Hand-over after the customer visit.

The customer builds warehouse trucks and sells them through dealers. The dealers lose orders from small warehouses that want pallets moved and stacked without a driver, in buildings laid out for walk-behind trucks. They want a slim driverless pallet stacker, 300 a year.

What it must do:
- Carry 1,400 kg with the load centre 600 mm from the fork face. Raise the forks by 2,500 mm, laden at 100 mm/s or faster.
- Take 1,200 x 1,000 mm pallets from the 1,000 mm end. They are 144 mm high and open underneath. The openings are 100 mm high and lie from 80 to 395 mm each side of the pallet's centre line.
- Pass a clear doorway 1,100 mm wide and 2,150 mm high with the forks down.
- Turn within a radius of 1,300 mm, and drive at 1.1 m/s or more when empty.
- Weigh no more than 1,200 kg, because it rides in goods lifts with its load.
- Find its way with nothing laid in or on the floor.
- Move 15 pallets an hour over 50 m runs for five hours, then recharge within two hours. Dealers already stock 24 V, 100 A charging stations.
- Work indoors on smooth concrete, 5 to 40 °C, among people on foot, to ISO 3691-4.

A dealer's fitter must be able to change the battery or a load wheel on site with hand tools, a jack and a trolley.

Cost: 16,000 euros for parts and labour, so that the dealer keeps his margin.

The customer's trade is welded plate and sheet metal, with a small machine shop. Tooling money for the whole truck is 20,000 euros, and two fitters do the assembly.

# The design

**Where the load can stand**

The load is 1,400 x 9.81 = 13.7 kN, and its moment at the fork face is 8.2 kN m. A counterbalanced truck with its load axle 150 mm behind the face would need its own centre of mass 1,400 x 750 / 1,200 = 875 mm beyond that axle just to balance. With a third in hand against tipping that is 1,167 mm, and the body around it breaks the turning radius. Legs outside a 1,000 mm pallet, 60 mm wide with 20 mm of play, make 1,160 mm, too wide for the door. The pallets are open underneath, so the legs run under the forks.

The load wheels pivot 555 mm out from the fork face and the drive wheel stands 328 mm behind it, a wheelbase of 883 mm. With the truck at 1,000 kg and its centre of mass estimated at x = 152, the load wheels carry 1,400 x 928/883 + 1,000 x 176/883 = 1,670 kg. That is 8.2 kN per leg and 418 kg per wheel, against 500 kg rated. Each leg has two 80 mm wheels between a pair of rocker plates.

**Forks and legs in 90 mm of height**

The leg fills z = 30 to 80 and the fork closes over it, with its top at 90. Each fork is two 20 mm bars, 60 deep, with an 8 mm deck between them. The heel is worst: just above its throat each bar is 60 wide and takes 3.43 kN x 655 mm = 2.25 kN m. Over 12,000 mm³ that is 187 MPa, plus 3 MPa of pull. S355 at this thickness yields at 345 MPa. I estimate a local peak of 244 MPa in the 25 mm throat, still to be tested.

The leg is 116 x 50. Where it starts to widen into the mast foot it sees 8.2 kN x 630 mm / 48,300 mm³ = 107 MPa, with an estimated 206 MPa at the corner radius.

**A mast that ducks under the door**

With one stage, the upper carriage roller would end 492 + 2,500 mm up, so the fixed mast would stand just over 3 m high. Two stages of 1,250 mm leave the outer uprights at 1,785. Two leaf chains lift the carriage at twice the inner mast's speed. Each carries about 7.7 kN, against 49 kN breaking load.

The carriage rollers are 365 mm apart at every height. The load hangs 720 mm from the chains, so each roller takes 13.7 x 720 / 365 / 2 = 13.5 kN from it, against 22 kN rated. They are bought, adjustable mast rollers. Each inner upright takes 13.7 kN x 720 mm / 2 = 4.9 kN m, over 83,500 mm³ 59 MPa.

**Two thin cylinders instead of one**

The steering gear reaches back to x = 203, and the carriage's chain bar comes forward to x = 150. One central cylinder would need a 57 mm bore and would not fit in that 53 mm. Two cylinders of 40 mm bore stand outside the uprights. With the carriage estimated at 170 kg and the inner mast at 160 kg, they must push 2 x 15.4 + 1.6 = 32.4 kN, or 12.9 MPa. At 14 MPa they give 35 kN; relief is at 15 MPa.

Taken as pinned between clamp and top plate, 1,405 mm, a 32 mm rod buckles at 54 kN, against 18.9 kN at relief. The clamp floats 3 mm fore and aft so that the rollers, not the rods, take the load's moment. Buckling in that direction needs a test.

Laden lift at 115 mm/s needs 2,513 mm² x 57.5 mm/s = 8.7 L/min and 1.9 kW of oil power. The pump motor gives 2.5 kW. A full stroke draws 3.1 L of the tank's usable 3.5 L.

The cylinders would push a full load to the top, where the truck may not stand safely with it. A pressure sensor on the pump's manifold therefore weighs the load: each 100 kg adds 2 x 981 N / 2,513 mm² = 0.78 MPa. The safety controller ends the lift at the height set for that load.

**One wheel drives and steers**

Two fixed drive wheels, steered by their difference in speed, would turn the truck about their own axle. From there the fork tips swing at 1,150 + 328 = 1,478 mm, beyond the turning radius. One 230 mm wheel turns under a slewing ring, with its motor upright above it to keep the body short. Two sprung casters steady the truck.

At 3,000 rpm and 28:1 the truck does 1.29 m/s. Laden, 2% rolling drag and 0.6 m/s² ask 1,910 N x 0.115 m = 220 N m for seconds, and 54 N m steadily. The drive gives 330 peak and 130 rated.

Turning the wheel on the spot takes about 0.6 x 7,860 N x 75 mm / 4 = 88 N m. The steering motor gives 1.27 x 215.25 x 0.85 = 230 N m at 84°/s.

**Stopping without tipping**

The spring brake holds 8 x 28 = 224 N m, which stops the empty truck at about 0.2 g. Lowered and empty, moving body first, it tips at 176/657 = 0.27 g. With the forks raised its centre of mass is at an estimated 1,284 mm, and that falls to 0.14 g. The safety controller therefore allows only 0.3 m/s with the forks over 500 mm. At that speed the truck's energy lifts its centre of mass 4.6 mm, and tipping needs 12 mm.

**Finding the way, and seeing people**

A 3D laser sits on top of the sensor column, above the lowered mast, and maps the building. The raised mast hides part of its rear view. Two safety scanners hang in the front corners under steel ears, above a contact bumper. At the fork tips there are only photoelectric sensors, which is the weak side for fork-first travel. I left out a third scanner, facing that way, to hold the cost aim, but among people it must go in; its view past forks and pallet has to be worked out. The model below still lacks this scanner, and can't be released without it.

**Leads that move**

The cylinders stand still, so their hoses do too. One 6.5 mm cable serves the carriage. It runs over a sheave at a radius of 65 mm, ten cable diameters, and a sprung plunger takes up chain stretch.

The traction motor's five leads hang in slack bows from a clamp over the steering axis. Their free lengths, 205, 138 and 118 mm, must be set within 3 mm, and the cable must stand twisting as well as bending. That is the price of having no slip ring.

**Plate, tube and one formed cap**

At 300 a year, frame, forks and carriage are cut plate, welded in jigs, in S355 where the stress is high and S235 elsewhere. Mast sections and cylinder tube are sawn. The steering gears are hobbed and hardened, and the covers are flat, bent or rolled sheet.

The cap is over 800 mm wide. An injection mould for it would take the whole tooling budget, so it is vacuum-formed in 3 mm ABS and routed. Motors, reducer, slewing ring, rollers and power pack are bought.

**Building and servicing**

The two fitters build the drive module, power pack, electrical panel, skirt and head on the bench. On the painted chassis the order is bogies, casters, drive module, cylinders, mast with carriage, electrics, skirt, column, covers, fork prop.

The 58 kg battery slides forward onto a trolley once the front cover, the battery's leads and four M8 screws are off. For a load wheel, the fitter raises and props the forks, jacks the leg, drives out one spring pin, draws the pivot pin and lifts the bogie out. A hexagon key then frees the wheel.

Without a prop, only oil would hold the forks above his hands. The truck carries one, 400 mm of 40 mm square steel tube, on two M6 screws outside the left mast strip. The fitter raises the forks 500 mm, slips the tube over the right rubber pad on the cross bar, and lowers the carriage's back plate into its slot. That holds the forks 375 mm up. The carriage's 170 kg press on 90 mm² of tube wall with 19 MPa. If oil leaks, only the inner mast sinks, and the chains go slack.

**Check against the brief**

- 1,400 kg at 600 mm: met by calculation, for static load, in forks, legs, inner uprights, rollers, chains and cylinders. Fatigue of the welds at the fork heels and legs must still be worked out before release. Capacity at full height will have to be lower; tilt tests must set it before release. The safety controller then stops heavier loads at a safe height.
- Lift 2,500 mm: met in travel, 2 x 1,250 mm; missed with the full 1,400 kg, and the load allowed at the top is to be tested, as above. How much does the customer need to stack up there? Laden speed: met, 115 mm/s.
- Pallet: met. The forks lie from 160 to 340 mm off centre, and their top is 10 mm below the opening's.
- Doorway: met, 994 mm wide and 1,932 mm high.
- Turning radius: met. The bumper's corner passes 1,165 mm from the midpoint of the load wheels.
- Travel speed: met, 1.29 m/s.
- Mass: met, 1,000 kg.
- Nothing on the floor: met by the mapping laser. How closely it steers is to be tested: a 1,000 mm pallet has 50 mm each side in the doorway.
- 15 pallets an hour: to be tested. Each has 240 s; 100 m out and back takes 78 s at full speed and a full laden lift 22 s. Lowering, turning and finding the pallet must fit in the rest.
- Five hours' work: to be tested. Lifting, driving and electronics take an estimated 0.6 kWh an hour from 4.3 kWh, about seven hours.
- Recharge: to be tested. At full current it takes 180 Ah / 100 A = 1.8 h from empty, but the current tapers toward the end.
- ISO 3691-4: missed for fork-first travel among people, since no safety scanner faces that way. The rest of it, floor and temperature: to be tested.
- Service on site: met for the battery and, with the forks on their prop, for a load wheel.
- 16,000 euros: not costed. Bought drive units, welded plate and the formed cap serve it; the third scanner adds to the bill. Quotes and labour hours must settle it.
- 20,000 euros for tooling: not costed. Prices are needed for the welding jigs and the cap's mould.

design.py (build123d, millimetres) builds the pieces and their assembly, and ends with product, the parts list, where each made piece names the folder of its shop programs. Its other words: bodies: what moves as one, the first standing still; joins: how the copies of a body hold; joints: a tree, each at 0 in the pose drawn; stops: copies that meet at the end of a range; couples: gears, screws, belts and cables; rolls: how it runs on the floor; springs: their two ends; cables: drawn only; order: each copy with the way it comes from, and how far; show: about six seconds of the product at work; along: threaded on before the wire is fixed; carries: the load of its use; yearly: how many are made in a year; spec: the ratings, loads, sizes and flows of such a product; drives: what moves each axis; tools: tool points with their payload. Part 1 of 5:

FILE: design.py
"""Slim driverless pallet stacker: 1400 kg, two-stage mast with 2500 of lift, one steered drive wheel.

The truck's datum is the fork face (x = 0), the centre line (y = 0) and the floor (z = 0).
Frame plates lie flat, and their outlines are measured from that datum.
"""
import math

from build123d import *


UP, DOWN, FORE, AFT, LEFT, RIGHT = (0, 0, 1), (0, 0, -1), (1, 0, 0), (-1, 0, 0), (0, 1, 0), (0, -1, 0)
BOTH = (-1, 1)
CUT = Mode.SUBTRACT
PITCH = {3: 0.5, 4: 0.7, 5: 0.8, 6: 1, 8: 1.25, 10: 1.5, 12: 1.75, 16: 2}
FREE = {3: 3.4, 4: 4.5, 5: 5.5, 6: 6.6, 8: 9, 10: 11, 12: 13.5, 16: 17.5}  # clearance holes
GROUND_CLEARANCE = 30

# Forks
FORK_LENGTH, FORK_WIDTH, FORK_TOP, FORK_Y = 1150, 180, 90, 250
DECK_T, BAR_T, HEEL_TOP = 8, 20, 540
HEEL_X, HEEL_R, HAUNCH_R = 80, 25, 30  # the heel's radius lies behind the fork face
DECK_END, TIP_LEAD_X = 60, 72  # the tip sensor's lead rises behind the deck's end
DECK_Z = FORK_TOP - DECK_T
NOSE_ROOT, NOSE_KNEE, NOSE_HALF_TIP, NOSE_R, TIP_R, NOSE_T = -970, -1065, 32, 200, 46, 5
NOSE_RISE, NOSE_RISE_END = 26, -1090
WINDOW_LENGTH, WINDOW_WIDTH = 210, 84
TIP_SENSOR_X, TIP_SENSOR_PITCH, TIP_SENSOR_Z = -1122, 22, 70
CONDUIT_D, CONDUIT_WALL, CONDUIT_SPAN = 8, 1.5, (-900, 50)
CONDUIT_Y, CONDUIT_Z = FORK_Y - FORK_WIDTH / 2 + BAR_T + CONDUIT_D / 2, DECK_Z - CONDUIT_D / 2
BAR_YS = [s * FORK_Y + k * (FORK_WIDTH - BAR_T) / 2 for s in BOTH for k in BOTH]

# Carriage
BOX_DEPTH, BOX_HALF, BOX_TOP, BOX_SEAM, BOX_SHEET, BOX_BAR = 100, 380, 588, 52, 3, 10
BACK_T, ROLLER_PLATE_T = 15, 20
BACK_X = BOX_DEPTH - BACK_T
COVER_SCREW_Z = (230, 470)
CHAIN_BAR_Z, CHAIN_BAR_T, CHAIN_BAR_FRONT = 260, 20, 150
CAMERA_Z, JUNCTION_Z, HEEL_WAY, BACK_WAY = 135, 235, (45, 235), (-30, 226)
PALLET_SWITCH_Z = 115  # faces the deck of a 144 high pallet, on the floor and carried
CARRIAGE_DEVICES = [(0, CAMERA_Z, 110), (0, JUNCTION_Z, 110), (-FORK_Y, PALLET_SWITCH_Z, 50), (FORK_Y, PALLET_SWITCH_Z, 50)]

# Mast
MAST_FRONT, STROKE = 230, 1250
OUTER_W, OUTER_H, OUTER_Y, OUTER_TOP = 125, 53, 347, 1785
INNER_H, INNER_WALL, INNER_FOOT = 50, 15, 88
# Combined bearing 4.458, rated 22 kN. The rated load puts 14 kN on each, and 690 MPa on its track
ROLLER_D, ROLLER_W, ROLLER_GAP, ROLLER_REACH, STUB_D, STUB_H, STUB_COLLAR = 88.4, 30, 10.5, 44, 45, 10, 59
ROLLER_Z, TRACK, SIDE_PLAY, STUB_HOLE = (127, 492), 89, 0.2, 45.5
OUTER_WALL, INNER_W = (OUTER_W - TRACK) / 2, TRACK + 2 * INNER_WALL
INNER_Y = OUTER_Y - OUTER_WALL - ROLLER_REACH - SIDE_PLAY
CARRIAGE_Y = INNER_Y - INNER_WALL - ROLLER_REACH - SIDE_PLAY
MAST_X, MAST_REAR = MAST_FRONT - OUTER_W / 2, MAST_FRONT - OUTER_W
STRIP_W, STRIP_T, STRIP_TOP = 57, 25, 1870
STRIP_FRONT = MAST_REAR + STRIP_T
PROP_W, PROP_WALL, PROP_L, PROP_SLOT, PROP_Z, PROP_SCREW_Z = 40, 3, 400, 15, 1160, (1240, 1480)
TOP_PLATE_Z, TOP_PLATE_T, EAR_R, EAR_ROOT = 1790, 40, 38, 335
TOP_PLATE_HOLES = [(x, s * 30) for x in (132, 156) for s in BOTH]
TOP_TIE_Z, TOP_TIE_W, TOP_TIE_H = 1560, 40, 50
INNER_TIE_Z, INNER_TIE_H, INNER_TIE_T = (400, 850, 1300), 150, 12
CHAIN_Y, CABLE_Y, CHAIN_R, CHAIN_D, SHEAVE_X, SHEAVE_Z = 160, 0, 65, 15, 185, 1714
SHEAVE_W, HANGER_T, HANGER_GAP, PIN_D = 36, 12, 41.5, 25  # the gap is 1.5 wider than a chain wheel with its washers
SHEAVE_YS = (-CHAIN_Y, CHAIN_Y, CABLE_Y)
CLIP_GROOVE_D, CLIP_GROOVE_W, CLIP_LAND = 23.9, 1.3, 3.7  # for a circlip DIN 471 25
CABLE_D, TENSIONER_X, TENSIONER_TRAVEL, TENSIONER_HOLE = 6.5, 125, (-10, 35), 25.5
SPRING_WIRE, SPRING_D, SPRING_FITTED, SPRING_FREE, SPRING_COILS, PLUNGER_HEAD, PLUNGER_TOP = 2, 32, 70, 115, 9, 5, 18
MAST_GUARD_T, MAST_GUARD_Y, MAST_GUARD_Z, MAST_GUARD_HUMP, MAST_GUARD_SCREWS = 4, 100, (1366, OUTER_TOP), 1380, (125, 215, 305)
GUARD_WASHER_D, GUARD_WASHER_T = 18, 1.6
ANCHOR_STUD, ANCHOR_HEAD, ANCHOR_D, ANCHOR_EYE, NUT_H, TAKE_UP = 92, 42, 30, 34, 14.8, (6, 30)
ANCHOR_FLOOR, ANCHOR_PIN, ANCHOR_SLOT = ANCHOR_EYE - 9, 6, 7.6  # for the inner link of leaf chain ISO 4347 LH1023
CLIP_Z = ANCHOR_D + 0.3
HEIGHT_SWITCH_Y, SWITCH_PITCH = 80, 30

# Lift cylinders; the main heights count from the seat, the clamp's from the floor
CYLINDER_X, CYLINDER_Y, BORE, BARREL_D, ROD_D, NECK_D = (STRIP_FRONT + MAST_FRONT) / 2, 378, 40, 50, 32, 58
BASE_H, BASE_SPIGOT, FOOT_D, PORT_Z, PORT_FLAT = 50, 5, 20, 28, 22
PORT_D, PORT_PITCH, PORT_DRILL, PORT_THREAD, PORT_DEPTH = 13.157, 1.337, 11.8, 15, 37  # G1/4
FOOT_H, OIL_WAY, OIL_WAY_X, PISTON_STUD, GLAND_THREAD_END, NECK_THREAD = 14, 7, -11, 24, -26, 32
BARREL_TOP, NECK_TOP, GLAND_TOP, GLAND_THREAD, FINE = 1368, 1440, 1456, 48, 1.5
PISTON_Z, PISTON_H, PISTON_NOSE = BASE_H + BASE_SPIGOT, 80, 2
GLAND_FOOT, GLAND_HEAD = PISTON_Z + PISTON_H + STROKE - NECK_TOP, GLAND_TOP - NECK_TOP
GLAND_BAND, GLAND_ORING, GLAND_WIPER = (-22, -8), (-49, -46), (3, 9)
PISTON_CUP, PISTON_BAND = (10, 18), (26, 38)
VENT_Z, VENT_D = NECK_TOP + GLAND_FOOT - 6, 2
MOUTH_D, MOUTH_Z, LEAD_IN, BARREL_EDGE = 42, (2, 32), 1 / math.tan(math.radians(20)), 0.3  # the seals' lead-in cones are 1 deep at 20 degrees
ROD_EYE, ROD_LIFT, ROD_COLLAR, ROD_TAP = 26, 0.5, 6, 34
CLAMP_Z, CLAMP_T, CLAMP_W, CLAMP_PITCH, CLAMP_BORE, CLAMP_FLOAT = 1635, 25, 90, 76, 54, 3

# Legs and load wheels
LEG_T, LEG_W, LEG_NOSE, LEG_ROOT_R = 50, 116, -690, 30
LEG_TOP = GROUND_CLEARANCE + LEG_T
BOGIE_X, BOGIE_Z, AXLE_PITCH, ROCKER_T = -555, GROUND_CLEARANCE + LEG_T / 2, 120, 8
LOAD_WHEEL_D, LOAD_WHEEL_W, HUB_D, AXLE_D, AXLE_END, SHIM_T, BUSH_D = 80, 60, 64, 20, 12, 2, 28
AXLE_SPIGOT, AXLE_TAP, BUSH_FLANGE = 3, 22, 1.5
ROCKER_Y = LOAD_WHEEL_W / 2 + SHIM_T
AXLES = [(s * AXLE_PITCH / 2, LOAD_WHEEL_D / 2 - BOGIE_Z) for s in BOTH]
SLOT_W = 2 * (ROCKER_Y + ROCKER_T + BUSH_FLANGE + 1)
KEEPER_Y, KEEPER_D, KEEPER_HOLE = (LEG_W + SLOT_W) / 4, 6, 6.2
CROSS_BAR_X, CROSS_BAR_W, PAD_Y, WIRE_X, WIRE_Y, WIRE_PITCH = 120, 100, 120, 135, 60, 76
HEEL_ROOM = 10  # between the cross bar and the inner heels
PAD_X = BACK_X + BACK_T / 2

# Chassis
FRAME_Y, BULKHEAD_T, CHEEK_T, CHEEK_END, SIDE_FRAME_T = 402, 8, 20, 350, 10
WALL_X = MAST_FRONT + BULKHEAD_T
CHEEK_Y = FRAME_Y - SHIM_T  # the skirt goes on with play, and is shimmed at its bolts
WEB_Y, WEB_T, CASTER_TOP, CASTER_PLATE_T = 170, 15, 160, 15
SEAT_Z, SEAT_T = 322, 20
ROD_Z = SEAT_Z + PISTON_Z + PISTON_H
SHELF_Z, SHELF_T, ROOF_Z, ROOF_T = 690, 12, 1268, 10
CASTER_X, CASTER_Y, CASTER_D, CASTER_TRAIL = 338, 278, 125, 30
CASTER_HOLES = [(a * 40, b * 52.5) for a in BOTH for b in BOTH]
RISER, WIRE_WAY, STOP_WAY_X, SMALL_WAY, LARGE_WAY = (438, 268), (200, 250), 296, 14, 24

# Drive module
DRIVE_X, WHEEL_D, WHEEL_W, WHEEL_PCD = 328, 230, 75, 76
AXLE_Z = WHEEL_D / 2
LAYSHAFT_Y, CASE_TOP, CASE_SPIGOT = 75, 278, 70
MODULE, GEAR_TEETH, PINION_TEETH, GEAR_W, BACKLASH = 2, 123, 20, 20, 0.1
PINION_Y = MODULE * (GEAR_TEETH + PINION_TEETH) / 2
PINION_Z, PINION_W, PINION_H, PINION_HUB, PINION_BORE, PINION_SCREW_Z, PINION_TURN = 276, 24, 34, 34, 20, 29, 4.5
PINION_KEY_W, PINION_KEY_L, PINION_KEY_Z, SHAFT_KEYWAY, HUB_KEYWAY = 6, 28, 4, 3.5, 2.8  # DIN 6885
RING_BORE, RING_D, RING_H, RING_Z, INNER_PCD, OUTER_PCD = 90, 210, 25, 300, 112, 187
DRIVE_PLATE_T, DRIVE_PLATE_HALF, DRIVE_PLATE_BORE, STEER_SPIGOT, FLAG_R = 20, 235, 150, 60, 113
PLATE_TOP, RING_SEAT, GEAR_PILOT = SEAT_Z + DRIVE_PLATE_T, RING_D + 0.15, RING_BORE - 0.04
DRIVE_BOLTS, DRIVE_DOWEL, DOWEL_SEAT, DOWEL_HOLE = [(270, 208), (420, 208)], (345, 215), 7.98, 8.4
STEER_HOLES, STEER_FLANGE = [(a * 33, b * 33) for a in BOTH for b in BOTH], 80
STEER_STOP, STOP_PIN_D, STOP_PIN_L, STOP_PIN_R, STOP_PIN_Z, STOP_PIN_SEAT = 105, 12, 40, 84, 335, 11.98
MOTOR_Z, MOTOR_H, MOTOR_PCD, MOTOR_SPIGOT, MOTOR_FLANGE = 362, 170, 145, 110, 12
SEAT_FLANGE, SEAT_CBORE, SEAT_CBORE_D, KEY_W, KEYWAY_DEPTH = 16, 16, 14.5, 5, 2.3
BRAKE_H, BRAKE_PCD, ENCODER_PCD, ENCODER_H = 45, 92, 66, 24
OUTLET_D, OUTLET_R, OUTLET_Z, OUTLET_TURN = 9, 28, 14, 10  # the encoder's radial cable outlet
BRAKE_Z = MOTOR_Z + MOTOR_H
GEAR_GUARD_X, GEAR_GUARD_Z, GEAR_GUARD_T, GEAR_GUARD_SCREWS = 177, (GROUND_CLEARANCE, 372), 2, [(s * 179, z) for s in BOTH for z in (130, 345)]
HELICAL_RATIO, BEVEL_RATIO, PLANETARY_RATIO = 4, 7, 35

# Skirt and bumper
SKIRT_T, SKIRT_REAR, SKIRT_CORNER, SKIRT_FRONT, SKIRT_TOP = 6, 172, 372, 500, 242
SKIRT_Y = FRAME_Y + SKIRT_T
SKIRT_BOLTS, SKIRT_FRONT_Z = [(204, 214), (204, 128)], 182
GUARD_Z, GUARD_REAR, COLLAR_T = 204, 328, 4
BUMPER_HALF, BUMPER_FRONT, BUMPER_H, BUMPER_DEPTH, LEDGE_INSET = 497, 570, 36, 64, 24
BUMPER_CORNER, BUMPER_SHOULDER = (515, 130), (270, 500)  # where the side and the front turn, and their radii
LEDGE_Z = GROUND_CLEARANCE + BUMPER_H
SKIRT_FOOT = LEDGE_Z + SKIRT_T
SKIRT_WING = CHEEK_END + 2
BUMPER_SCREWS = [(x, s * y) for s in BOTH for x, y in ((222, 447), (362, 447), (522, 205))]
BUMPER_HOLE = 7.5  # takes up the scatter of the bought carrier's threads
SCANNER_AT, SCANNER_W, SCANNER_H, SCANNER_WAY_Z = (452, 402), 80, 112, 188
SCANNER_HOLES = [(0, -28), (0, 28), (26, 0)]

# Covers
COVER_T, COVER_REAR, COVER_FRONT, COVER_R, COVER_BOW, COVER_LEAN = 2, 233, 505, 100, 6, 1.2
COVER_Y, COVER_FOOT = FRAME_Y + COVER_T, SKIRT_TOP + 1
RIM_Z, RIM_SLOPE, HOOD_H, SEAM = 1316, 0.2, 156, 1.5
PANEL_T, PANEL_FOOT_X, PANEL_HEAD, PANEL_PEAK, PANEL_HEEL_Z, PANEL_LAP = 4, 375, (340, 1170), 1192, 1132, 32
PANEL_Y = COVER_Y + PANEL_T
STRIP_X, STRIP_SCREW_Z = MAST_REAR + STRIP_T / 2, (287, 705, 1118)
COVER_SCREWS, HOOD_SCREWS = [(353, 345), (343, 660), (331, 985)], [(298, 1162), (258, 1294)]
SOUNDER_AT, SOUNDER_PITCH, SOCKET_AT, SOCKET_PITCH, SOCKET_DEPTH = (278, 1082), 68, (284, 497), 70, 80
CONTACT_BARS, BAR_SCREWS = [(0, s * 26) for s in BOTH], [(s * 48, 0) for s in BOTH]
CONTACTS_AT, CONTACTS_HOLES = (268, 500), [(a * 50, b * 66) for a in BOTH for b in BOTH]
PENDANT_AT, PENDANT_W, PENDANT_H, PENDANT_D, GRIP_H, HOLDER_T, HOLDER_PITCH = (212, 877), 96, 85, 70, 112, 4, 50
SOUNDER_HOLES = [(a * SOUNDER_PITCH / 2, b * SOUNDER_PITCH / 2) for a in BOTH for b in BOTH]
SOCKET_HOLES = [(0, s * SOCKET_PITCH / 2) for s in BOTH]
HOLDER_HOLES = [(s * HOLDER_PITCH / 2, -30) for s in BOTH]
COIL_FROM, COIL_TO, COIL_R, COIL_TURNS, LEAD_D = (338, -420, 850), (366, -420, 1290), 8, 36, 5.5
LEAD_SAG, LEAD_RISE = [(216, -445, 705), (250, -428, 660), (305, -418, 660), (328, -412, 740)], [(367, -412, 1348)]
PLUG_LENGTH, GRIP_GLAND, GRIP_OUT = 38, 14, 41
CAP_WALL, CAP_DECK = 3, 44
CAP_ROWS = [(0, 0, 255, 404, 100), (26, 2, 249, 402, 97), (35, 3, 246, 399, 94), (41, 5, 241, 394, 89), (CAP_DECK, 9, 234, 387, 82)]  # height, rear, front, half width, corner
HUMP_ROWS = [(CAP_DECK, 16, 226, 250, 50), (58, 22, 214, 172, 30), (62, 27, 207, 150, 24)]
STOP_AT, STOP_WELL_D, STOP_WELL = (66, 346), 66, 14
NOTCH_DEPTH, NOTCH_HALF, NOTCH_R, FILLER_T, FILLER_KNEE, FILLER_TOP = 192, 114, 8, 2, (248, 1355), 1370
BRIDGE_Y, BRIDGE_W, BRIDGE_T, BRIDGE_SCREWS = 278, 50, 5, (35, 150)
PANEL_HOLE = 22.5  # 22 mm panel devices
POST_WAY_YS, PROJECTOR_WAY = (CABLE_Y, 60), 9

# Sensor column and head
POST_X, POST_DEPTH, POST_W, POST_WALL, POST_FOOT_T, FLANGE_T, POST_WAY_Z = 310, 60, 220, 4, 16, 8, 1470
POST_Z = ROOF_Z + POST_FOOT_T
POST_BOLTS = [(x, s * 90) for x in (358, 408) for s in BOTH]
HEAD_BOLTS = [(POST_X + a * 12, b * 85) for a in BOTH for b in BOTH]
CONSOLE_T, CONSOLE_FOOT, CONSOLE_HEAD, CONSOLE_SCREW_Z = 2, (428, 1325), (406, 1718), (1430, 1660)
CONSOLE_SCREW_X = POST_X + POST_DEPTH / 2 - 15
DISPLAY_UP, KEY_AT, PLUG_AT, RESET_AT, SERVICE_AT = 285, (-60, 88), (368, 1388), (368, 1440), (368, 1505)
SERVICE_W, SERVICE_HOLES = 38, [(a * 14, b * 14) for a in BOTH for b in BOTH]
DISPLAY_HOLES = [(a * 88, b * 62) for a in BOTH for b in BOTH]
HEAD_REAR, HEAD_FRONT, HEAD_HALF, HEAD_Z, HEAD_TOP, HEAD_R, HEAD_T = 280, 526, 200, 1800, 1908, 55, 4
LAMP_AT, SIDE_PROJECTOR_AT, FRONT_PROJECTOR_AT = (353, 1834), (420, 1874), (-95, 1843)
PROJECTOR_W, PROJECTOR_ARM, PROJECTOR_PITCH, PROJECTOR_TILT = 60, 62, 30, (12, 12, 35)
BRACKET_HOLES = [(s * PROJECTOR_PITCH / 2, 0) for s in BOTH]
LASER_X, LASER_Z, STAND_FEET, LASER_HOLES = 362, 1866, 56, [(a * 18, b * 24) for a in BOTH for b in BOTH]
LID_POSTS = [(x, s * y) for x, y in ((305, 135), (470, 155)) for s in BOTH]
ANTENNA_AT, EYE_X, EYE_PITCH, EYE_Z = (316, 168), 505, 60, 1825
VENT_X, VENT_YS, VENT_SLOT = (466, 510), range(76, 137, 10), 5

# Electrics: centre (y, z), width, height, depth, and how many power studs, sockets and fins
ON_BULKHEAD = {"Traction driver": ((275, 455), 160, 150, 60, 5, 6, 8), "Steering driver": ((275, 585), 140, 70, 40, 5, 5, 0),
               "Pump controller": ((-290, 930), 160, 100, 45, 3, 4, 0), "Main contactor": ((-145, 468), 90, 70, 55, 2, 1, 0),
               "Main fuse": ((-145, 548), 90, 70, 35, 2, 1, 0), "Branch fuses": ((-145, 400), 110, 50, 35, 4, 0, 0), "Minus bar": ((-145, 608), 110, 40, 20, 4, 0, 0)}
ON_PANEL = {"Computer": ((215, 1175), 200, 130, 60, 0, 6, 12), "Converter": ((215, 1045), 170, 80, 38, 0, 7, 10),
            "Safety controller": ((30, 1175), 130, 110, 75, 0, 18, 0), "Ethernet switch": ((30, 1045), 130, 70, 30, 0, 9, 0),
            "Wireless client": ((-125, 1045), 120, 65, 28, 0, 4, 0), "Fuse block": ((-260, 1120), 80, 180, 40, 2, 2, 0)}
DEVICE_FOOT = 4
E_PANEL_Z, E_PANEL_HALF, E_PANEL_RISE, E_PANEL_T, E_PANEL_SCREWS = (992, 1250), 328, 26, 4, [(s * 347, z) for s in BOTH for z in (1010, 1232)]
E_PANEL_X = WALL_X + E_PANEL_RISE
BOARD_AT, BOARD_W, BOARD_H, BOARD_T, STANDOFF_H = (-125, 1175), 130, 90, 1.6, 10
BOARD_PLUGS = {name: (x, y) for y, names in ((-33, ("supply", "brake", "safety", "sounder")), (33, ("control", "right lamp", "left lamp", "projectors"))) for x, name in zip((-39, -13, 13, 39), names)}
BOARD_HOLES = [(a * 60, b * 40) for a in BOTH for b in BOTH]
BATTERY_AT, BATTERY_SIZE, BATTERY_HOLES = (337, 85), (190, 500, 285), [(a * 72, b * 265) for a in BOTH for b in BOTH]
PACK_AT, PACK_HOLES = (365, -290, 625), [(a * 72, z) for a in BOTH for z in (-2, 57)]
TANK_X, TANK_HALF, TANK_DEPTH, TANK_WALL, TANK_NECK, TANK_BEAD = (-59, 65), 80, 272, 3, 86, (-9, -5)
PACK_H, PUMP_PILOT, PACK_PORTS = 55, 60, ((-105, -40), (-100, 30))
GAUGE_PORT, GAUGE_H = (-85, -28), 55
PACK_TIES = [(a * 46, b * 46) for a in BOTH for b in BOTH]
POLE_X, POLE_Y, POLE_Z, BATTERY_PLUG_L = BATTERY_AT[0] - 10, -204, SHELF_Z + 150, 100
HOSE_D, HOSE_Z, HOSE_CLIP_YS, HOSE_CLIP_T, HOSE_CLIP_ARM = 13, PACK_AT[2] + PACK_PORTS[1][1], (-80, 130, 290), 2, 19
DUCT_X, DUCT_Y, DUCT_W, DUCT_H, DUCT_WALL, DUCT_SCREWS = 442, (-80, 190), 44, 60, 2, (-50, 55, 160)
LEAD_CLAMP_X, LEAD_CLAMP_H, LEAD_CLAMP_PITCH, LOOP_Z, LEAD_PITCH = DRIVE_X - 14, 33, 52, 666, 11
PHASE_BOW, ENCODER_BOW, BRAKE_BOW = (86, 603), (64, 622), (50, 620)  # crest of each slack lead: ahead of the steering axis, and height


def rim(x):
    """Height of the hood's sloping top edge."""
    return RIM_Z - RIM_SLOPE * (x - COVER_REAR)


def circle_of(diameter, count, start=0):
    turns = [math.radians(start + 360 * k / count) for k in range(count)]
    return [(diameter / 2 * math.cos(a), diameter / 2 * math.sin(a)) for a in turns]


def about(centre, points):
    return [(centre[0] + x, centre[1] + y) for x, y in points]


def row_of(count, width):
    """Evenly spaced across a device's case."""
    return [(width / 2 - 15) * (2 * k + 1 - count) / count for k in range(count)]


def sockets_of(count, width, height):
    """In rows, from the lower edge up."""
    row = row_of(min(count, (width - 30) // 16), width)
    return [(row[k % len(row)], 15 - height / 2 + 20 * (k // len(row))) for k in range(count)]


def device_holes(width, height):
    """Small devices have two fixing holes, large ones four."""
    return [(a * (width / 2 - 7), b * (height / 2 - 10)) for a in BOTH for b in (BOTH if height >= 100 else (0,))]


CAP_PLANE = Plane((COVER_REAR, 0, RIM_Z + 1), x_dir=(1, 0, -RIM_SLOPE), z_dir=(RIM_SLOPE, 0, 1))
CONSOLE_UP = Vector(CONSOLE_HEAD[0] - CONSOLE_FOOT[0], 0, CONSOLE_HEAD[1] - CONSOLE_FOOT[1]).normalized()
CONSOLE_FACE = Plane((CONSOLE_FOOT[0], 0, CONSOLE_FOOT[1]), x_dir=LEFT, z_dir=(CONSOLE_UP.Z, 0, -CONSOLE_UP.X))
COIL_PLANE = Plane(COIL_FROM, x_dir=LEFT, z_dir=Vector(COIL_TO) - Vector(COIL_FROM))
ENCODER_OUTLET = Plane.YZ.rotated((0, 0, OUTLET_TURN)).shift_origin((0, 0, OUTLET_Z)).offset(OUTLET_R)
SCANNER_PLANES = [Plane((SCANNER_AT[0], s * SCANNER_AT[1], GUARD_Z), x_dir=(1, s, 0), z_dir=UP) for s in BOTH]


# ---- Sketches and features

def outline(points, plane=Plane.XY):
    """A closed sketch through corners (x, y), or (x, y, radius) where they are rounded."""
    if sum(a[0] * b[1] - b[0] * a[1] for a, b in zip(points, points[1:] + points[:1])) < 0:
        points = points[::-1]
    with BuildSketch(plane) as sketch:
        Polygon(*[p[:2] for p in points], align=None)
        for x, y, *radius in points:
            if radius and radius[0] > 0:
                fillet(sketch.vertices().sort_by_distance((x, y, 0))[0], radius[0])
    return sketch.sketch


def mirrored(points):
    """Completes half an outline across its y = 0 line."""
    return points + [(p[0], -p[1], *p[2:]) for p in points[::-1] if p[1]]


def across(points):
    """Completes half an outline across its x = 0 line."""
    return points + [(-p[0], *p[1:]) for p in points[::-1] if p[0]]


def beside(points, distance):
    """The path that runs a distance to the left of this one, with its bends on the same centres."""
    ways = [(Vector(*b[:2]) - Vector(*a[:2])).normalized() for a, b in zip(points, points[1:])]
    path = []
    for point, before, after in zip(points, ways[:1] + ways, ways + ways[-1:]):
        mean = (before + after) / (1 + before.dot(after))
        radius = [r - math.copysign(distance, before.cross(after).Z * distance) for r in point[2:]]
        path.append((point[0] - mean.Y * distance, point[1] + mean.X * distance, *radius))
    return path


def bent(points, thickness, plane=Plane.XY):
    """The section of a bent sheet that lies to the left of a path."""
    return outline(points + beside(points, thickness)[::-1], plane)


def rectangle(x0, x1, y0, y1, radius=0, plane=Plane.XY):
    return outline([(x0, y0, radius), (x1, y0, radius), (x1, y1, radius), (x0, y1, radius)], plane)


def discs(diameter, points, plane=Plane.XY):
    with BuildSketch(plane) as sketch:
        with Locations(*points):
            Circle(diameter / 2)
    return sketch.sketch


def polygon(flats, count, plane=Plane.XY, turn=0, centre=(0, 0)):
    with BuildSketch(plane) as sketch:
        with Locations(centre):
            RegularPolygon(flats / 2, count, major_radius=False, rotation=turn)
    return sketch.sketch


def block(x0, x1, y0, y1, z0, z1, radius=0, mode=Mode.ADD):
    extrude(rectangle(x0, x1, y0, y1, radius, Plane.XY.offset(z0)), z1 - z0, mode=mode)


def boss(diameter, z0, z1, points=((0, 0),), plane=Plane.XY, mode=Mode.ADD):
    extrude(discs(diameter, points, plane.offset(z0)), z1 - z0, mode=mode)


def through(sketch, reach=2000):
    extrude(sketch, reach, both=True, mode=CUT)


def holes(diameter, points, plane=Plane.XY, depth=None):
    """Through holes, or blind ones that go a depth into the face on the plane."""
    if depth:
        boss(diameter, -depth, 0, points, plane, CUT)
    else:
        through(discs(diameter, points, plane))


def countersinks(size, points, plane):
    """Clearance holes with a 90 degree seat for an ISO 10642 head, in the face on the plane."""
    head = 2.24 * size + 0.1
    holes(FREE[size], points, plane)
    with Locations(plane), Locations(*points):
        Cone(FREE[size] / 2, head / 2, (head - FREE[size]) / 2, align=(Align.CENTER, Align.CENTER, Align.MAX), mode=CUT)


def turn(profile, mode=Mode.ADD, plane=Plane.XY):
    """Revolves corners (radius, height) about the plane's normal."""
    section = Plane(plane.origin, x_dir=plane.x_dir, z_dir=-plane.y_dir)
    revolve(outline(profile, section), Axis(plane.origin, plane.z_dir), mode=mode)


def ring(bore, outside, z0, z1):
    turn([(bore / 2, z0), (outside / 2, z0), (outside / 2, z1), (bore / 2, z1)])


def involute(count):
    """A spur gear of 20 degrees, with a tooth on +x."""
    pitch = MODULE * count / 2
    base, root, tip = pitch * math.cos(math.radians(20)), pitch - 1.25 * MODULE, pitch + MODULE
    unwound = lambda r: math.tan(a := math.acos(min(base / r, 1))) - a
    half = lambda r: (math.pi * MODULE / 2 - BACKLASH) / (2 * pitch) + unwound(pitch) - unwound(r)
    foot = max(base, root)
    spot = lambda r, side, k=0: Vector(r, 0).rotate(Axis.Z, 360 * k / count + side * math.degrees(half(r)))
    with BuildLine() as tooth:
        for side in BOTH:
            ThreePointArc(spot(foot, side), spot((foot + tip) / 2, side), spot(tip, side))
            if foot > root:
                Line(spot(root, side), spot(foot, side))
        Line(spot(tip, -1), spot(tip, 1))
        Line(spot(root, 1), spot(root, -1, 1))
    return Face(Wire([edge.rotate(Axis.Z, 360 * k / count) for k in range(count) for edge in tooth.edges()]))


def body_plan(rear, front, half, corner):
    """The body seen from above: straight sides, round corners and a bowed front."""
    bow, lean = 3 * half, math.radians(COVER_BOW)
    apex = front + bow * (1 / math.cos(lean) - 1)
    return mirrored([(rear, -half), (apex - half * math.tan(lean), -half, corner), (apex, 0, bow)])


def nose_plan():
    return mirrored([(NOSE_ROOT, FORK_WIDTH / 2), (NOSE_KNEE, FORK_WIDTH / 2, NOSE_R), (-FORK_LENGTH, NOSE_HALF_TIP, TIP_R)])


def skirt_plan():
    return mirrored([(SKIRT_REAR, -SKIRT_Y), (SKIRT_CORNER, -SKIRT_Y, 14), (SKIRT_FRONT, SKIRT_FRONT - SKIRT_CORNER - SKIRT_Y, 14)])


def bumper_plan():
    return mirrored([(SKIRT_REAR, -BUMPER_HALF), (BUMPER_CORNER[0], -BUMPER_HALF, BUMPER_CORNER[1]), (BUMPER_FRONT, -BUMPER_SHOULDER[0], BUMPER_SHOULDER[1])])


def head_plan(rear=HEAD_REAR):
    return mirrored([(rear, -HEAD_HALF), (HEAD_FRONT, -HEAD_HALF, HEAD_R)])


# ---- Chassis and outer mast: one weldment

def make_leg():
    """Runs under a fork, and widens into the foot of the mast."""
    inside, outside, root = FORK_Y - LEG_W / 2, FORK_Y + LEG_W / 2, MAST_REAR
    with BuildPart() as part:
        extrude(outline([(LEG_NOSE, inside, 40), (MAST_FRONT, inside), (MAST_FRONT, CHEEK_Y), (root, CHEEK_Y), (root, outside, LEG_ROOT_R), (LEG_NOSE, outside, 40)]), LEG_T)
        through(rectangle(BOGIE_X - 112, BOGIE_X + 112, FORK_Y - SLOT_W / 2, FORK_Y + SLOT_W / 2, 8))
        holes(PIN_D, [(BOGIE_X, LEG_T / 2)], Plane.XZ)
        holes(KEEPER_D, [(BOGIE_X, FORK_Y + KEEPER_Y)])
    return part.part


def make_cross_bar():
    """Ties the legs, and carries the rubber pads and the draw-wire encoder; it is notched round the inner heels"""
    half, edge, top = FORK_Y - LEG_W / 2, CROSS_BAR_W / 2, Plane.XY.offset(LEG_T)
    notch_x, notch_y = BOX_DEPTH - CROSS_BAR_X, FORK_Y - FORK_WIDTH / 2 - HEEL_ROOM
    with BuildPart() as part:
        extrude(outline(mirrored([(-edge, notch_y), (notch_x, notch_y, HEEL_ROOM), (notch_x, half), (edge, half)])), LEG_T)
        holes(8, [(PAD_X - CROSS_BAR_X, s * PAD_Y) for s in BOTH], top, 18)
        holes(5, [(WIRE_X - CROSS_BAR_X, WIRE_Y + s * WIRE_PITCH / 2) for s in BOTH], top, 14)
    return part.part


def channel(width, height, wall):
    return outline(across([(width / 2, 0), (width / 2, height), (width / 2 - wall, height), (width / 2 - wall, wall)]))


def make_outer_upright():
    """The holes for the cylinder's clamp are blind, and leave the roller track whole; one pair serves on the left, the other on the right."""
    offset = CYLINDER_X - MAST_X
    with BuildPart() as part:
        extrude(channel(OUTER_W, OUTER_H, OUTER_WALL), OUTER_TOP - LEG_TOP)
        holes(6, [(a * offset + b * CLAMP_PITCH / 2, CLAMP_Z + CLAMP_T / 2 - LEG_TOP) for a in BOTH for b in BOTH], Plane.XZ, 12)
    return part.part


def make_mast_strip():
    """Stiffens the upright, shields the cylinder and carries the side panel's rear edge; the left one also carries the fork prop."""
    with BuildPart() as part:
        block(-STRIP_T / 2, STRIP_T / 2, 0, STRIP_W, 0, STRIP_TOP - LEG_TOP)
        holes(6, [(0, z - LEG_TOP) for z in STRIP_SCREW_Z + PROP_SCREW_Z], Plane.XZ, 16)
    return part.part


def make_top_tie():
    """Joins the outer uprights, and holds the fixed ends of the chains and of the carriage's cable."""
    with BuildPart() as part:
        block(-TOP_TIE_W / 2, TOP_TIE_W / 2, -OUTER_Y, OUTER_Y, 0, TOP_TIE_H)
        holes(FREE[16], [(0, s * CHAIN_Y) for s in BOTH])
        holes(16, [(0, CABLE_Y)])
        holes(4, [(0, HEIGHT_SWITCH_Y + s * SWITCH_PITCH / 2) for s in BOTH], Plane.XY.offset(TOP_TIE_H), 14)
        holes(6, [(s * y, TOP_TIE_H / 2) for y in MAST_GUARD_SCREWS for s in BOTH], Plane.YZ.offset(TOP_TIE_W / 2), 16)
    return part.part


def make_bulkhead():
    """Closes the body toward the mast; the power electrics cool through it"""
    low, window, lintel = CHEEK_Y - CHEEK_T, WEB_Y - 5, PLATE_TOP + 25
    with BuildPart() as part:
        extrude(outline(across([(window, lintel, 20), (window, GROUND_CLEARANCE), (low, GROUND_CLEARANCE), (low, SEAT_Z), (FRAME_Y, SEAT_Z), (FRAME_Y, RIM_Z - 4)])), BULKHEAD_T)
        holes(28, [(s * CYLINDER_Y, SEAT_Z + PORT_Z) for s in BOTH])
        holes(SMALL_WAY, [WIRE_WAY])
        holes(5, [p for centre, w, h, *_ in ON_BULKHEAD.values() for p in about(centre, device_holes(w, h))])
        holes(6, E_PANEL_SCREWS + GEAR_GUARD_SCREWS + [(y, HOSE_Z - HOSE_CLIP_ARM) for y in HOSE_CLIP_YS])
        holes(8, about(PACK_AT[1:], PACK_HOLES))
    return part.part


def make_cheek():
    """Side wall of the wheel bay, to which the skirt is bolted"""
    with BuildPart() as part:
        extrude(rectangle(STRIP_FRONT, CHEEK_END, LEG_TOP, SEAT_Z - SEAT_T), CHEEK_T)
        holes(10, SKIRT_BOLTS)
    return part.part


def make_web():
    """Wall between the drive wheel and a caster"""
    nose = SKIRT_FRONT - SKIRT_T
    with BuildPart() as part:
        extrude(outline([(WALL_X, CASTER_TOP), (nose, CASTER_TOP), (nose, GUARD_Z - 3), (455, GUARD_Z - 3, 8), (455, SEAT_Z - SEAT_T), (WALL_X, SEAT_Z - SEAT_T)]), WEB_T)
        holes(8, [(SKIRT_FRONT_Z, WEB_T / 2)], Plane.YZ.offset(nose), 22)
    return part.part


def make_caster_plate():
    """Spans from web to cheek over a caster"""
    inside, outside = WEB_Y + WEB_T, CHEEK_Y - CHEEK_T
    with BuildPart() as part:
        extrude(outline([(WALL_X, inside), (405, inside), (405, 345), (CHEEK_END, outside), (WALL_X, outside)]), CASTER_PLATE_T)
        holes(10, about((CASTER_X, CASTER_Y), CASTER_HOLES))
    return part.part


def make_side_deck():
    """Carries one end of the drive plate"""
    inside = WEB_Y + WEB_T / 2
    with BuildPart() as part:
        extrude(outline([(WALL_X, inside), (468, inside), (460, 320), (CHEEK_END + 10, FRAME_Y), (WALL_X, FRAME_Y)]), SEAT_T)
        holes(12, DRIVE_BOLTS)
        holes(DOWEL_SEAT, [DRIVE_DOWEL])
        holes(LARGE_WAY, [RISER])
    return part.part


def make_cylinder_seat():
    """Bridges from upright to cheek under a cylinder"""
    with BuildPart() as part:
        extrude(rectangle(STRIP_FRONT - CYLINDER_X, MAST_FRONT - CYLINDER_X, OUTER_Y - CYLINDER_Y, FRAME_Y - CYLINDER_Y), SEAT_T)
        holes(FOOT_D + 0.5, [(0, 0)])
    return part.part


def make_side_frame():
    """Takes the screws of side panel, front cover and hood"""
    front = PANEL_FOOT_X - 7
    with BuildPart() as part:
        extrude(outline([(WALL_X, SEAT_Z), (front, SEAT_Z), (345, rim(345) - 4), (WALL_X, rim(WALL_X) - 4)]), SIDE_FRAME_T)
        through(rectangle(WALL_X + 14, 326, 420, 580, 10))
        through(rectangle(WALL_X + 14, 315, 740, 960, 10))
        holes(62, [SOUNDER_AT])
        holes(6, COVER_SCREWS + HOOD_SCREWS)
    return part.part


def make_battery_shelf():
    """Carries the battery over the drive bay; the cable duct and the clamp of the motor's leads hang under it"""
    edge, lip = FRAME_Y - SIDE_FRAME_T, DUCT_X + DUCT_W / 2
    with BuildPart() as part:
        extrude(outline([(WALL_X, -195), (434, -195, 8), (434, DUCT_Y[0] - 30), (lip, DUCT_Y[0]), (lip, DUCT_Y[1]), (434, DUCT_Y[1] + 30), (434, 360), (CHEEK_END, edge), (WALL_X, edge)]), SHELF_T)
        holes(8, about(BATTERY_AT, BATTERY_HOLES))
        holes(6, [(LEAD_CLAMP_X, s * LEAD_CLAMP_PITCH / 2) for s in BOTH])
        holes(5, [(DUCT_X, y) for y in DUCT_SCREWS])
    return part.part


def make_roof():
    """Carries the sensor post and the cap"""
    edge = FRAME_Y - SIDE_FRAME_T
    with BuildPart() as part:
        extrude(outline(mirrored([(WALL_X, edge), (340, edge), (428, 320)])), ROOF_T)
        through(rectangle(POST_X - 22, 400, -72, 72, 10))
        holes(SMALL_WAY, [(STOP_WAY_X, s * STOP_AT[1]) for s in BOTH])
        holes(8, POST_BOLTS)
    return part.part


def make_cap_bridge():
    """A bent strap with a sloping top, on which the cap is screwed"""
    under = CAP_PLANE.offset(CAP_DECK - CAP_WALL)
    rear, front = (under.from_local_coords((x + s * 18, 0, 0)) for s, x in zip(BOTH, BRIDGE_SCREWS))
    path = [(front.X, ROOF_Z), (front.X, front.Z, 2 * BRIDGE_T), (rear.X, rear.Z, 2 * BRIDGE_T), (rear.X, ROOF_Z)]
    with BuildPart() as part:
        extrude(bent(path, BRIDGE_T, Plane.XZ), BRIDGE_W / 2, both=True)
        holes(5, [(x, 0) for x in BRIDGE_SCREWS], under, BRIDGE_T)
    return part.part


# ---- Inner mast and chains

def make_inner_upright():
    """The plug welds over the roller stubs are ground flush with the web; their recesses are left open"""
    with BuildPart() as part:
        extrude(channel(INNER_W, INNER_H, INNER_WALL), TOP_PLATE_Z - INNER_FOOT)
        holes(STUB_HOLE, [(0, z - INNER_FOOT) for z in ROLLER_Z], Plane.XZ)
    return part.part


def make_inner_tie():
    """Butt-welded between the flanges of the inner uprights"""
    with BuildPart() as part:
        extrude(rectangle(INNER_H - INNER_Y, INNER_Y - INNER_H, 0, INNER_TIE_H), INNER_TIE_T)
    return part.part


def make_top_plate():
    """Its round ears rest on the shoulders of the piston rods, whose ends float in them; it is notched round the mast's strips."""
    rear, front, ear = MAST_X - INNER_W / 2, MAST_X + INNER_W / 2, CYLINDER_X - EAR_R
    ends = [(CYLINDER_X, s * CYLINDER_Y) for s in BOTH]
    with BuildPart() as part:
        extrude(outline(mirrored([(rear, EAR_ROOT, 8), (ear, EAR_ROOT, 8), (ear, CYLINDER_Y), (CYLINDER_X + EAR_R, CYLINDER_Y), (front, INNER_Y + 20)])), TOP_PLATE_T)
        boss(2 * EAR_R, 0, TOP_PLATE_T, ends)
        holes(ROD_EYE, ends)
        holes(6, TOP_PLATE_HOLES, Plane.XY.offset(TOP_PLATE_T), 16)
    return part.part


def make_hanger():
    """Two of them carry the pin of a chain wheel"""
    rear, front, top = -60, MAST_X + INNER_W / 2 - SHEAVE_X, TOP_PLATE_Z - SHEAVE_Z
    with BuildPart() as part:
        extrude(outline([(rear + 8, top), (-28, -28, 20), (front - 6, -28, 20), (front - 6, top)]), HANGER_T)
        holes(PIN_D, [(0, 0)])
    return part.part


def make_chain_wheel():
    """Flanged wheel for a leaf chain, on two 6305 bearings"""
    half, tread, seat = SHEAVE_W / 2, CHAIN_R - CHAIN_D / 2, 31 - 0.01
    side = [(27, 1), (seat, 1), (seat, half - 0.6), (seat + 0.6, half), (CHAIN_R - 1, half), (CHAIN_R, half - 1), (CHAIN_R, 11), (tread, 11)]
    with BuildPart() as part:
        turn(mirrored(side))
    return part.part


def make_cable_sheave():
    """Leads the carriage's cable over the top of the inner mast, at ten diameters; the top plate over its flanges keeps the cable in"""
    half, bore, tread, flange = HANGER_GAP / 2 - 1, PIN_D / 2 + 0.1, CHAIN_R - CABLE_D / 2, TOP_PLATE_Z - SHEAVE_Z - 4
    side = [(bore, half - 0.6), (bore + 0.6, half), (20, half), (20, 10), (flange - 1, 10), (flange, 9), (flange, 4), (tread, 4)]
    with BuildPart() as part:
        turn(mirrored(side))
    return part.part


def clip_end(r, z):
    """A shaft's end, from its circlip's groove on."""
    top = z + CLIP_GROOVE_W + CLIP_LAND
    return [*groove(r, CLIP_GROOVE_D / 2, (z, z + CLIP_GROOVE_W)), (r, top - 1), (r - 1, top), (0, top)]


def make_cable_plunger():
    """The carriage's cable is clamped in it. Its spring pulls with 20 to 45 N, and it follows the chains' stretch and wear"""
    r, seat, top = PIN_D / 2 - 0.05, -SPRING_FITTED, CHAIN_BAR_T + PLUNGER_TOP
    head, sleeve, stop, clip = SPRING_D / 2 + 1, SPRING_D / 2 - SPRING_WIRE - 0.4, -TENSIONER_TRAVEL[1], CHAIN_BAR_T - TENSIONER_TRAVEL[0]
    with BuildPart() as part:
        turn([(0, seat - PLUNGER_HEAD), (head, seat - PLUNGER_HEAD), (head, seat), (sleeve, seat), (sleeve, stop), (r, stop),
              *groove(r, CLIP_GROOVE_D / 2, (clip, clip + CLIP_GROOVE_W)), (r, top - 1), (r - 1, top), (0, top)])
        holes(14, [(0, 0)])
        holes(16, [(0, 0)], Plane.XY.offset(top), 14)
    return part.part


def make_tensioner_spring():
    with BuildPart() as part:
        ring(SPRING_D - 2 * SPRING_WIRE, SPRING_D, 0, SPRING_FITTED)
    return part.part


def mast_guard(side):
    """A clear screen between the operator and the passing ties; its wing is bent hot, and reaches back to the upright"""
    t, face, (low, top) = MAST_GUARD_T, SHEAVE_X + CHAIN_R + TOP_TIE_W / 2, MAST_GUARD_Z
    wing = OUTER_Y + 2 * t
    path = [(MAST_FRONT + 2, side * wing), (face, side * wing, 2 * t), (face, side * MAST_GUARD_Y)]
    with BuildPart() as part:
        extrude(bent(path[::side], t, Plane.XY.offset(low)), top - low)
        through(outline([(0, low), (side * HUMP_ROWS[0][3], low), (side * HUMP_ROWS[1][3], MAST_GUARD_HUMP), (0, MAST_GUARD_HUMP)], Plane.YZ))
        holes(FREE[6], [(side * y, TOP_TIE_Z + TOP_TIE_H / 2) for y in MAST_GUARD_SCREWS], Plane.YZ)
    return part.part


def make_right_guard():
    return mast_guard(-1)


def make_left_guard():
    return mast_guard(1)


def make_sheave_pin():
    """Headed pin with a DIN 471 groove"""
    grip, r = HANGER_GAP + 2 * HANGER_T + 0.2, PIN_D / 2 - 0.01
    with BuildPart() as part:
        turn([(0, -4), (15.5, -4), (16, -3.5), (16, 0), (r, 0), *clip_end(r, grip)])
    return part.part


def anchor_blank():
    r = ANCHOR_D / 2
    with BuildPart() as part:
        turn([(0, -ANCHOR_STUD), (6.5, -ANCHOR_STUD), (8, 1.5 - ANCHOR_STUD), (8, -4), (6.5, -4), (6.5, 0), (r, 0), (r, ANCHOR_HEAD - 1), (r - 1, ANCHOR_HEAD), (0, ANCHOR_HEAD)])
    return part.part


def make_chain_anchor():
    """An M16 stud whose forked head takes a chain's last link, a pack of three plates"""
    r = ANCHOR_D / 2
    with BuildPart() as part:
        add(anchor_blank())
        block(-r, r, -ANCHOR_SLOT / 2, ANCHOR_SLOT / 2, ANCHOR_FLOOR, ANCHOR_HEAD, mode=CUT)
        holes(ANCHOR_PIN, [(0, ANCHOR_EYE)], Plane.XZ)
    return part.part


# ---- Lift cylinders: single-acting, bore 40, rod 32

def make_cylinder_base():
    """With a G1/4 side port that opens beside the piston's nose"""
    r, foot, spigot = BARREL_D / 2, FOOT_D / 2, BORE / 2 - 0.15
    with BuildPart() as part:
        turn([(0, -FOOT_H), (foot - 1, -FOOT_H), (foot, 1 - FOOT_H), (foot, 0), (r, 0), (r, BASE_H), (spigot, BASE_H), (spigot, PISTON_Z - 1), (spigot - 1, PISTON_Z), (0, PISTON_Z)])
        holes(OIL_WAY, [(OIL_WAY_X, 0)], Plane.XY.offset(PISTON_Z), PISTON_Z - PORT_Z)
        block(PORT_FLAT, r, -r, r, PORT_Z - 12, PORT_Z + 12, mode=CUT)
        holes(PORT_D, [(0, PORT_Z)], Plane.YZ.offset(PORT_FLAT), PORT_THREAD)
        holes(PORT_DRILL, [(0, PORT_Z)], Plane.YZ.offset(PORT_FLAT), PORT_DEPTH)
    return part.part


def make_cylinder_barrel():
    """Cut from honed tube; the top edge of its bore is broken."""
    r, bore, top = BARREL_D / 2, BORE / 2, BARREL_TOP - BASE_H
    with BuildPart() as part:
        turn([(bore, 0), (r, 0), (r, top), (bore + BARREL_EDGE, top), (bore, top - BARREL_EDGE)])
    return part.part


def make_cylinder_neck():
    """Welded over the barrel's end; M48 x 1.5 inside for the gland. One cone leads the gland's O-ring into the mouth, the other the piston's seal into the bore.
    The room over the piston breathes through a hole in the mouth, where the seal passes without touching."""
    r, socket, thread, top = NECK_D / 2, BARREL_D / 2 + 0.1, GLAND_THREAD / 2, NECK_TOP - BARREL_TOP
    bore, mouth, (low, high) = BORE / 2, MOUTH_D / 2, MOUTH_Z
    with BuildPart() as part:
        turn([(socket + 0.6, -10), (r - 1, -10), (r, -9), (r, top - 0.5), (r - 0.5, top), (thread, top), (thread, high), (mouth + 1, high), (mouth, high - LEAD_IN),
              (mouth, low + LEAD_IN), (bore, low), (bore, 0), (socket, 0), (socket, -9.4)])
        holes(VENT_D, [(0, VENT_Z - BARREL_TOP)], Plane((-r, 0, 0), x_dir=RIGHT, z_dir=AFT), r)
    return part.part


def groove(lip, floor, span):
    return [(lip, span[0]), (floor, span[0]), (floor, span[1]), (lip, span[1])]

def make_gland():
    """Guides and wipes the rod, and stops the piston at the end of the stroke."""
    pilot, thread, head, bore = MOUTH_D / 2 - 0.1, GLAND_THREAD / 2, NECK_D / 2, ROD_D / 2 + 0.3
    with BuildPart() as part:
        turn([(bore + 0.6, GLAND_FOOT), (pilot - 0.8, GLAND_FOOT), (pilot, GLAND_FOOT + 2), *groove(pilot, 19.5, GLAND_ORING), (pilot, GLAND_THREAD_END), (thread - 1.2, GLAND_THREAD_END), (thread, GLAND_THREAD_END + 1.2),
              (thread, -4), (thread - 1.2, -4), (thread - 1.2, 0), (head, 0), (head, GLAND_HEAD - 1), (head - 1, GLAND_HEAD), (bore, GLAND_HEAD),
              *groove(bore, 20, GLAND_WIPER)[::-1], *groove(bore, 17.5, GLAND_BAND)[::-1], (bore, GLAND_FOOT + 0.6)])
        holes(4.5, circle_of(49, 2), Plane.XY.offset(GLAND_HEAD), 6)
    return part.part


def make_piston():
    """It screws into the rod. The long collar ends the stroke; the nose lets oil under it at rest"""
    r, top = BORE / 2 - 0.25, PISTON_H
    with BuildPart() as part:
        turn([(0, 0), (6, 0), (6, PISTON_NOSE), (r - 1, PISTON_NOSE), (r, PISTON_NOSE + 1), *groove(r, 15, PISTON_CUP), *groove(r, 18.5, PISTON_BAND), (r, top - 1), (r - 1, top), (6.5, top), (6.5, top + 4), (8, top + 4), (8, top + PISTON_STUD - 1.5), (6.5, top + PISTON_STUD), (0, top + PISTON_STUD)])
    return part.part


def make_piston_rod():
    """Cut from hard-chromed bar."""
    length = TOP_PLATE_Z - ROD_COLLAR - ROD_Z
    with BuildPart() as part:
        boss(ROD_D, 0, length)
        for end in (Plane.XY.offset(length), Plane.YX):
            holes(16, [(0, 0)], end, ROD_TAP)
    return part.part


def make_rod_end():
    """Screwed into the rod with a bar through its cross hole. Its cone leads the wiper on; its spigot has play in the top plate, so that the rod takes thrust alone."""
    r, spigot = ROD_D / 2, PIN_D / 2 - 0.05
    with BuildPart() as part:
        turn([(0, -PISTON_STUD), (6.5, -PISTON_STUD), (8, 1.5 - PISTON_STUD), (8, -4), (6.5, -4), (6.5, 0), (r, 0), (r, ROD_COLLAR - LEAD_IN), (r - 1, ROD_COLLAR), (spigot, ROD_COLLAR),
              *clip_end(spigot, ROD_COLLAR + TOP_PLATE_T + ROD_LIFT)])
        holes(8, [(0, ROD_COLLAR + TOP_PLATE_T / 2)], Plane.YZ)
    return part.part


def make_cylinder_clamp():
    """Two of these halves are screwed to the upright. Their opening is long fore and aft, so that the lined barrel follows the inner mast's lean."""
    depth, half = CYLINDER_Y - OUTER_Y, CLAMP_BORE / 2
    with BuildPart() as part:
        extrude(outline(across([(CLAMP_W / 2, 0), (CLAMP_W / 2, depth, 3)])), CLAMP_T)
        holes(CLAMP_BORE, [(-CLAMP_FLOAT, 0)])
        holes(CLAMP_BORE, [(CLAMP_FLOAT, 0)])
        through(rectangle(-CLAMP_FLOAT, CLAMP_FLOAT, -half, half))
        holes(FREE[6], [(s * CLAMP_PITCH / 2, CLAMP_T / 2) for s in BOTH], Plane.XZ)
    return part.part


# ---- Forks and carriage: one weldment

def make_fork_deck():
    """Lies flush between the two bars of a fork, and is welded from below, so that no bead runs into a heel's radius."""
    half = FORK_WIDTH / 2 - BAR_T
    with BuildPart() as part:
        extrude(rectangle(NOSE_ROOT, DECK_END, -half, half), DECK_T)
        through(rectangle(BOGIE_X - WINDOW_LENGTH / 2, BOGIE_X + WINDOW_LENGTH / 2, -WINDOW_WIDTH / 2, WINDOW_WIDTH / 2, 14))
    return part.part


def make_fork_tip():
    """Covers the nose, and carries the tip sensor."""
    with BuildPart() as part:
        extrude(outline(nose_plan()), DECK_T)
        countersinks(4, [(TIP_SENSOR_X, s * TIP_SENSOR_PITCH / 2) for s in BOTH], Plane.XY.offset(DECK_T))
    return part.part


def make_fork_bar():
    """One side of a fork. Its heel rises inside the carriage box from a round throat, and the back plate stands on its haunch"""
    brow = FORK_TOP + 2 * HEEL_R
    haunch = [(HEEL_X, GROUND_CLEARANCE, 15), (HEEL_X, FORK_TOP - (BOX_DEPTH - HEEL_X), HAUNCH_R), (BOX_DEPTH, FORK_TOP), (BACK_X, FORK_TOP)]
    throat = [(BOX_SHEET, brow), (HEEL_R, brow, 20), (HEEL_R, FORK_TOP, HEEL_R)]
    with BuildPart() as part:
        extrude(outline([(NOSE_ROOT, GROUND_CLEARANCE), *haunch, (BACK_X, HEEL_TOP), (BOX_SHEET, HEEL_TOP), *throat, (NOSE_ROOT, FORK_TOP)]), BAR_T)
        holes(LARGE_WAY, [HEEL_WAY])
        holes(5, [(z, -BAR_T / 2) for z in COVER_SCREW_Z], Plane((BOX_SHEET, 0, 0), x_dir=LEFT, z_dir=AFT), 16)
    return part.part


def make_fork_nose():
    """A rolled band that closes the fork's tip, undercut to find its way into a pallet."""
    with BuildPart() as part:
        extrude(bent(nose_plan(), NOSE_T), DECK_Z - GROUND_CLEARANCE)
        through(outline([(NOSE_ROOT, 0), (NOSE_RISE_END, NOSE_RISE), (-FORK_LENGTH - 1, NOSE_RISE), (-FORK_LENGTH - 1, -1), (NOSE_ROOT, -1)], Plane.XZ))
        holes(9, [(0, TIP_SENSOR_Z - GROUND_CLEARANCE)], Plane.YZ)
    return part.part


def make_fork_conduit():
    """Keeps the tip sensor's lead from between fork and leg"""
    with BuildPart() as part:
        ring(CONDUIT_D - 2 * CONDUIT_WALL, CONDUIT_D, 0, CONDUIT_SPAN[1] - CONDUIT_SPAN[0])
    return part.part


def make_back_plate():
    """Joins the four heels to the roller plates"""
    half = BOX_HALF - BOX_BAR
    with BuildPart() as part:
        extrude(rectangle(-half, half, FORK_TOP, BOX_TOP - BOX_BAR), BACK_T)
        holes(20, [BACK_WAY])
        holes(5, [(y + s * pitch / 2, z) for y, z, pitch in CARRIAGE_DEVICES for s in BOTH])
    return part.part
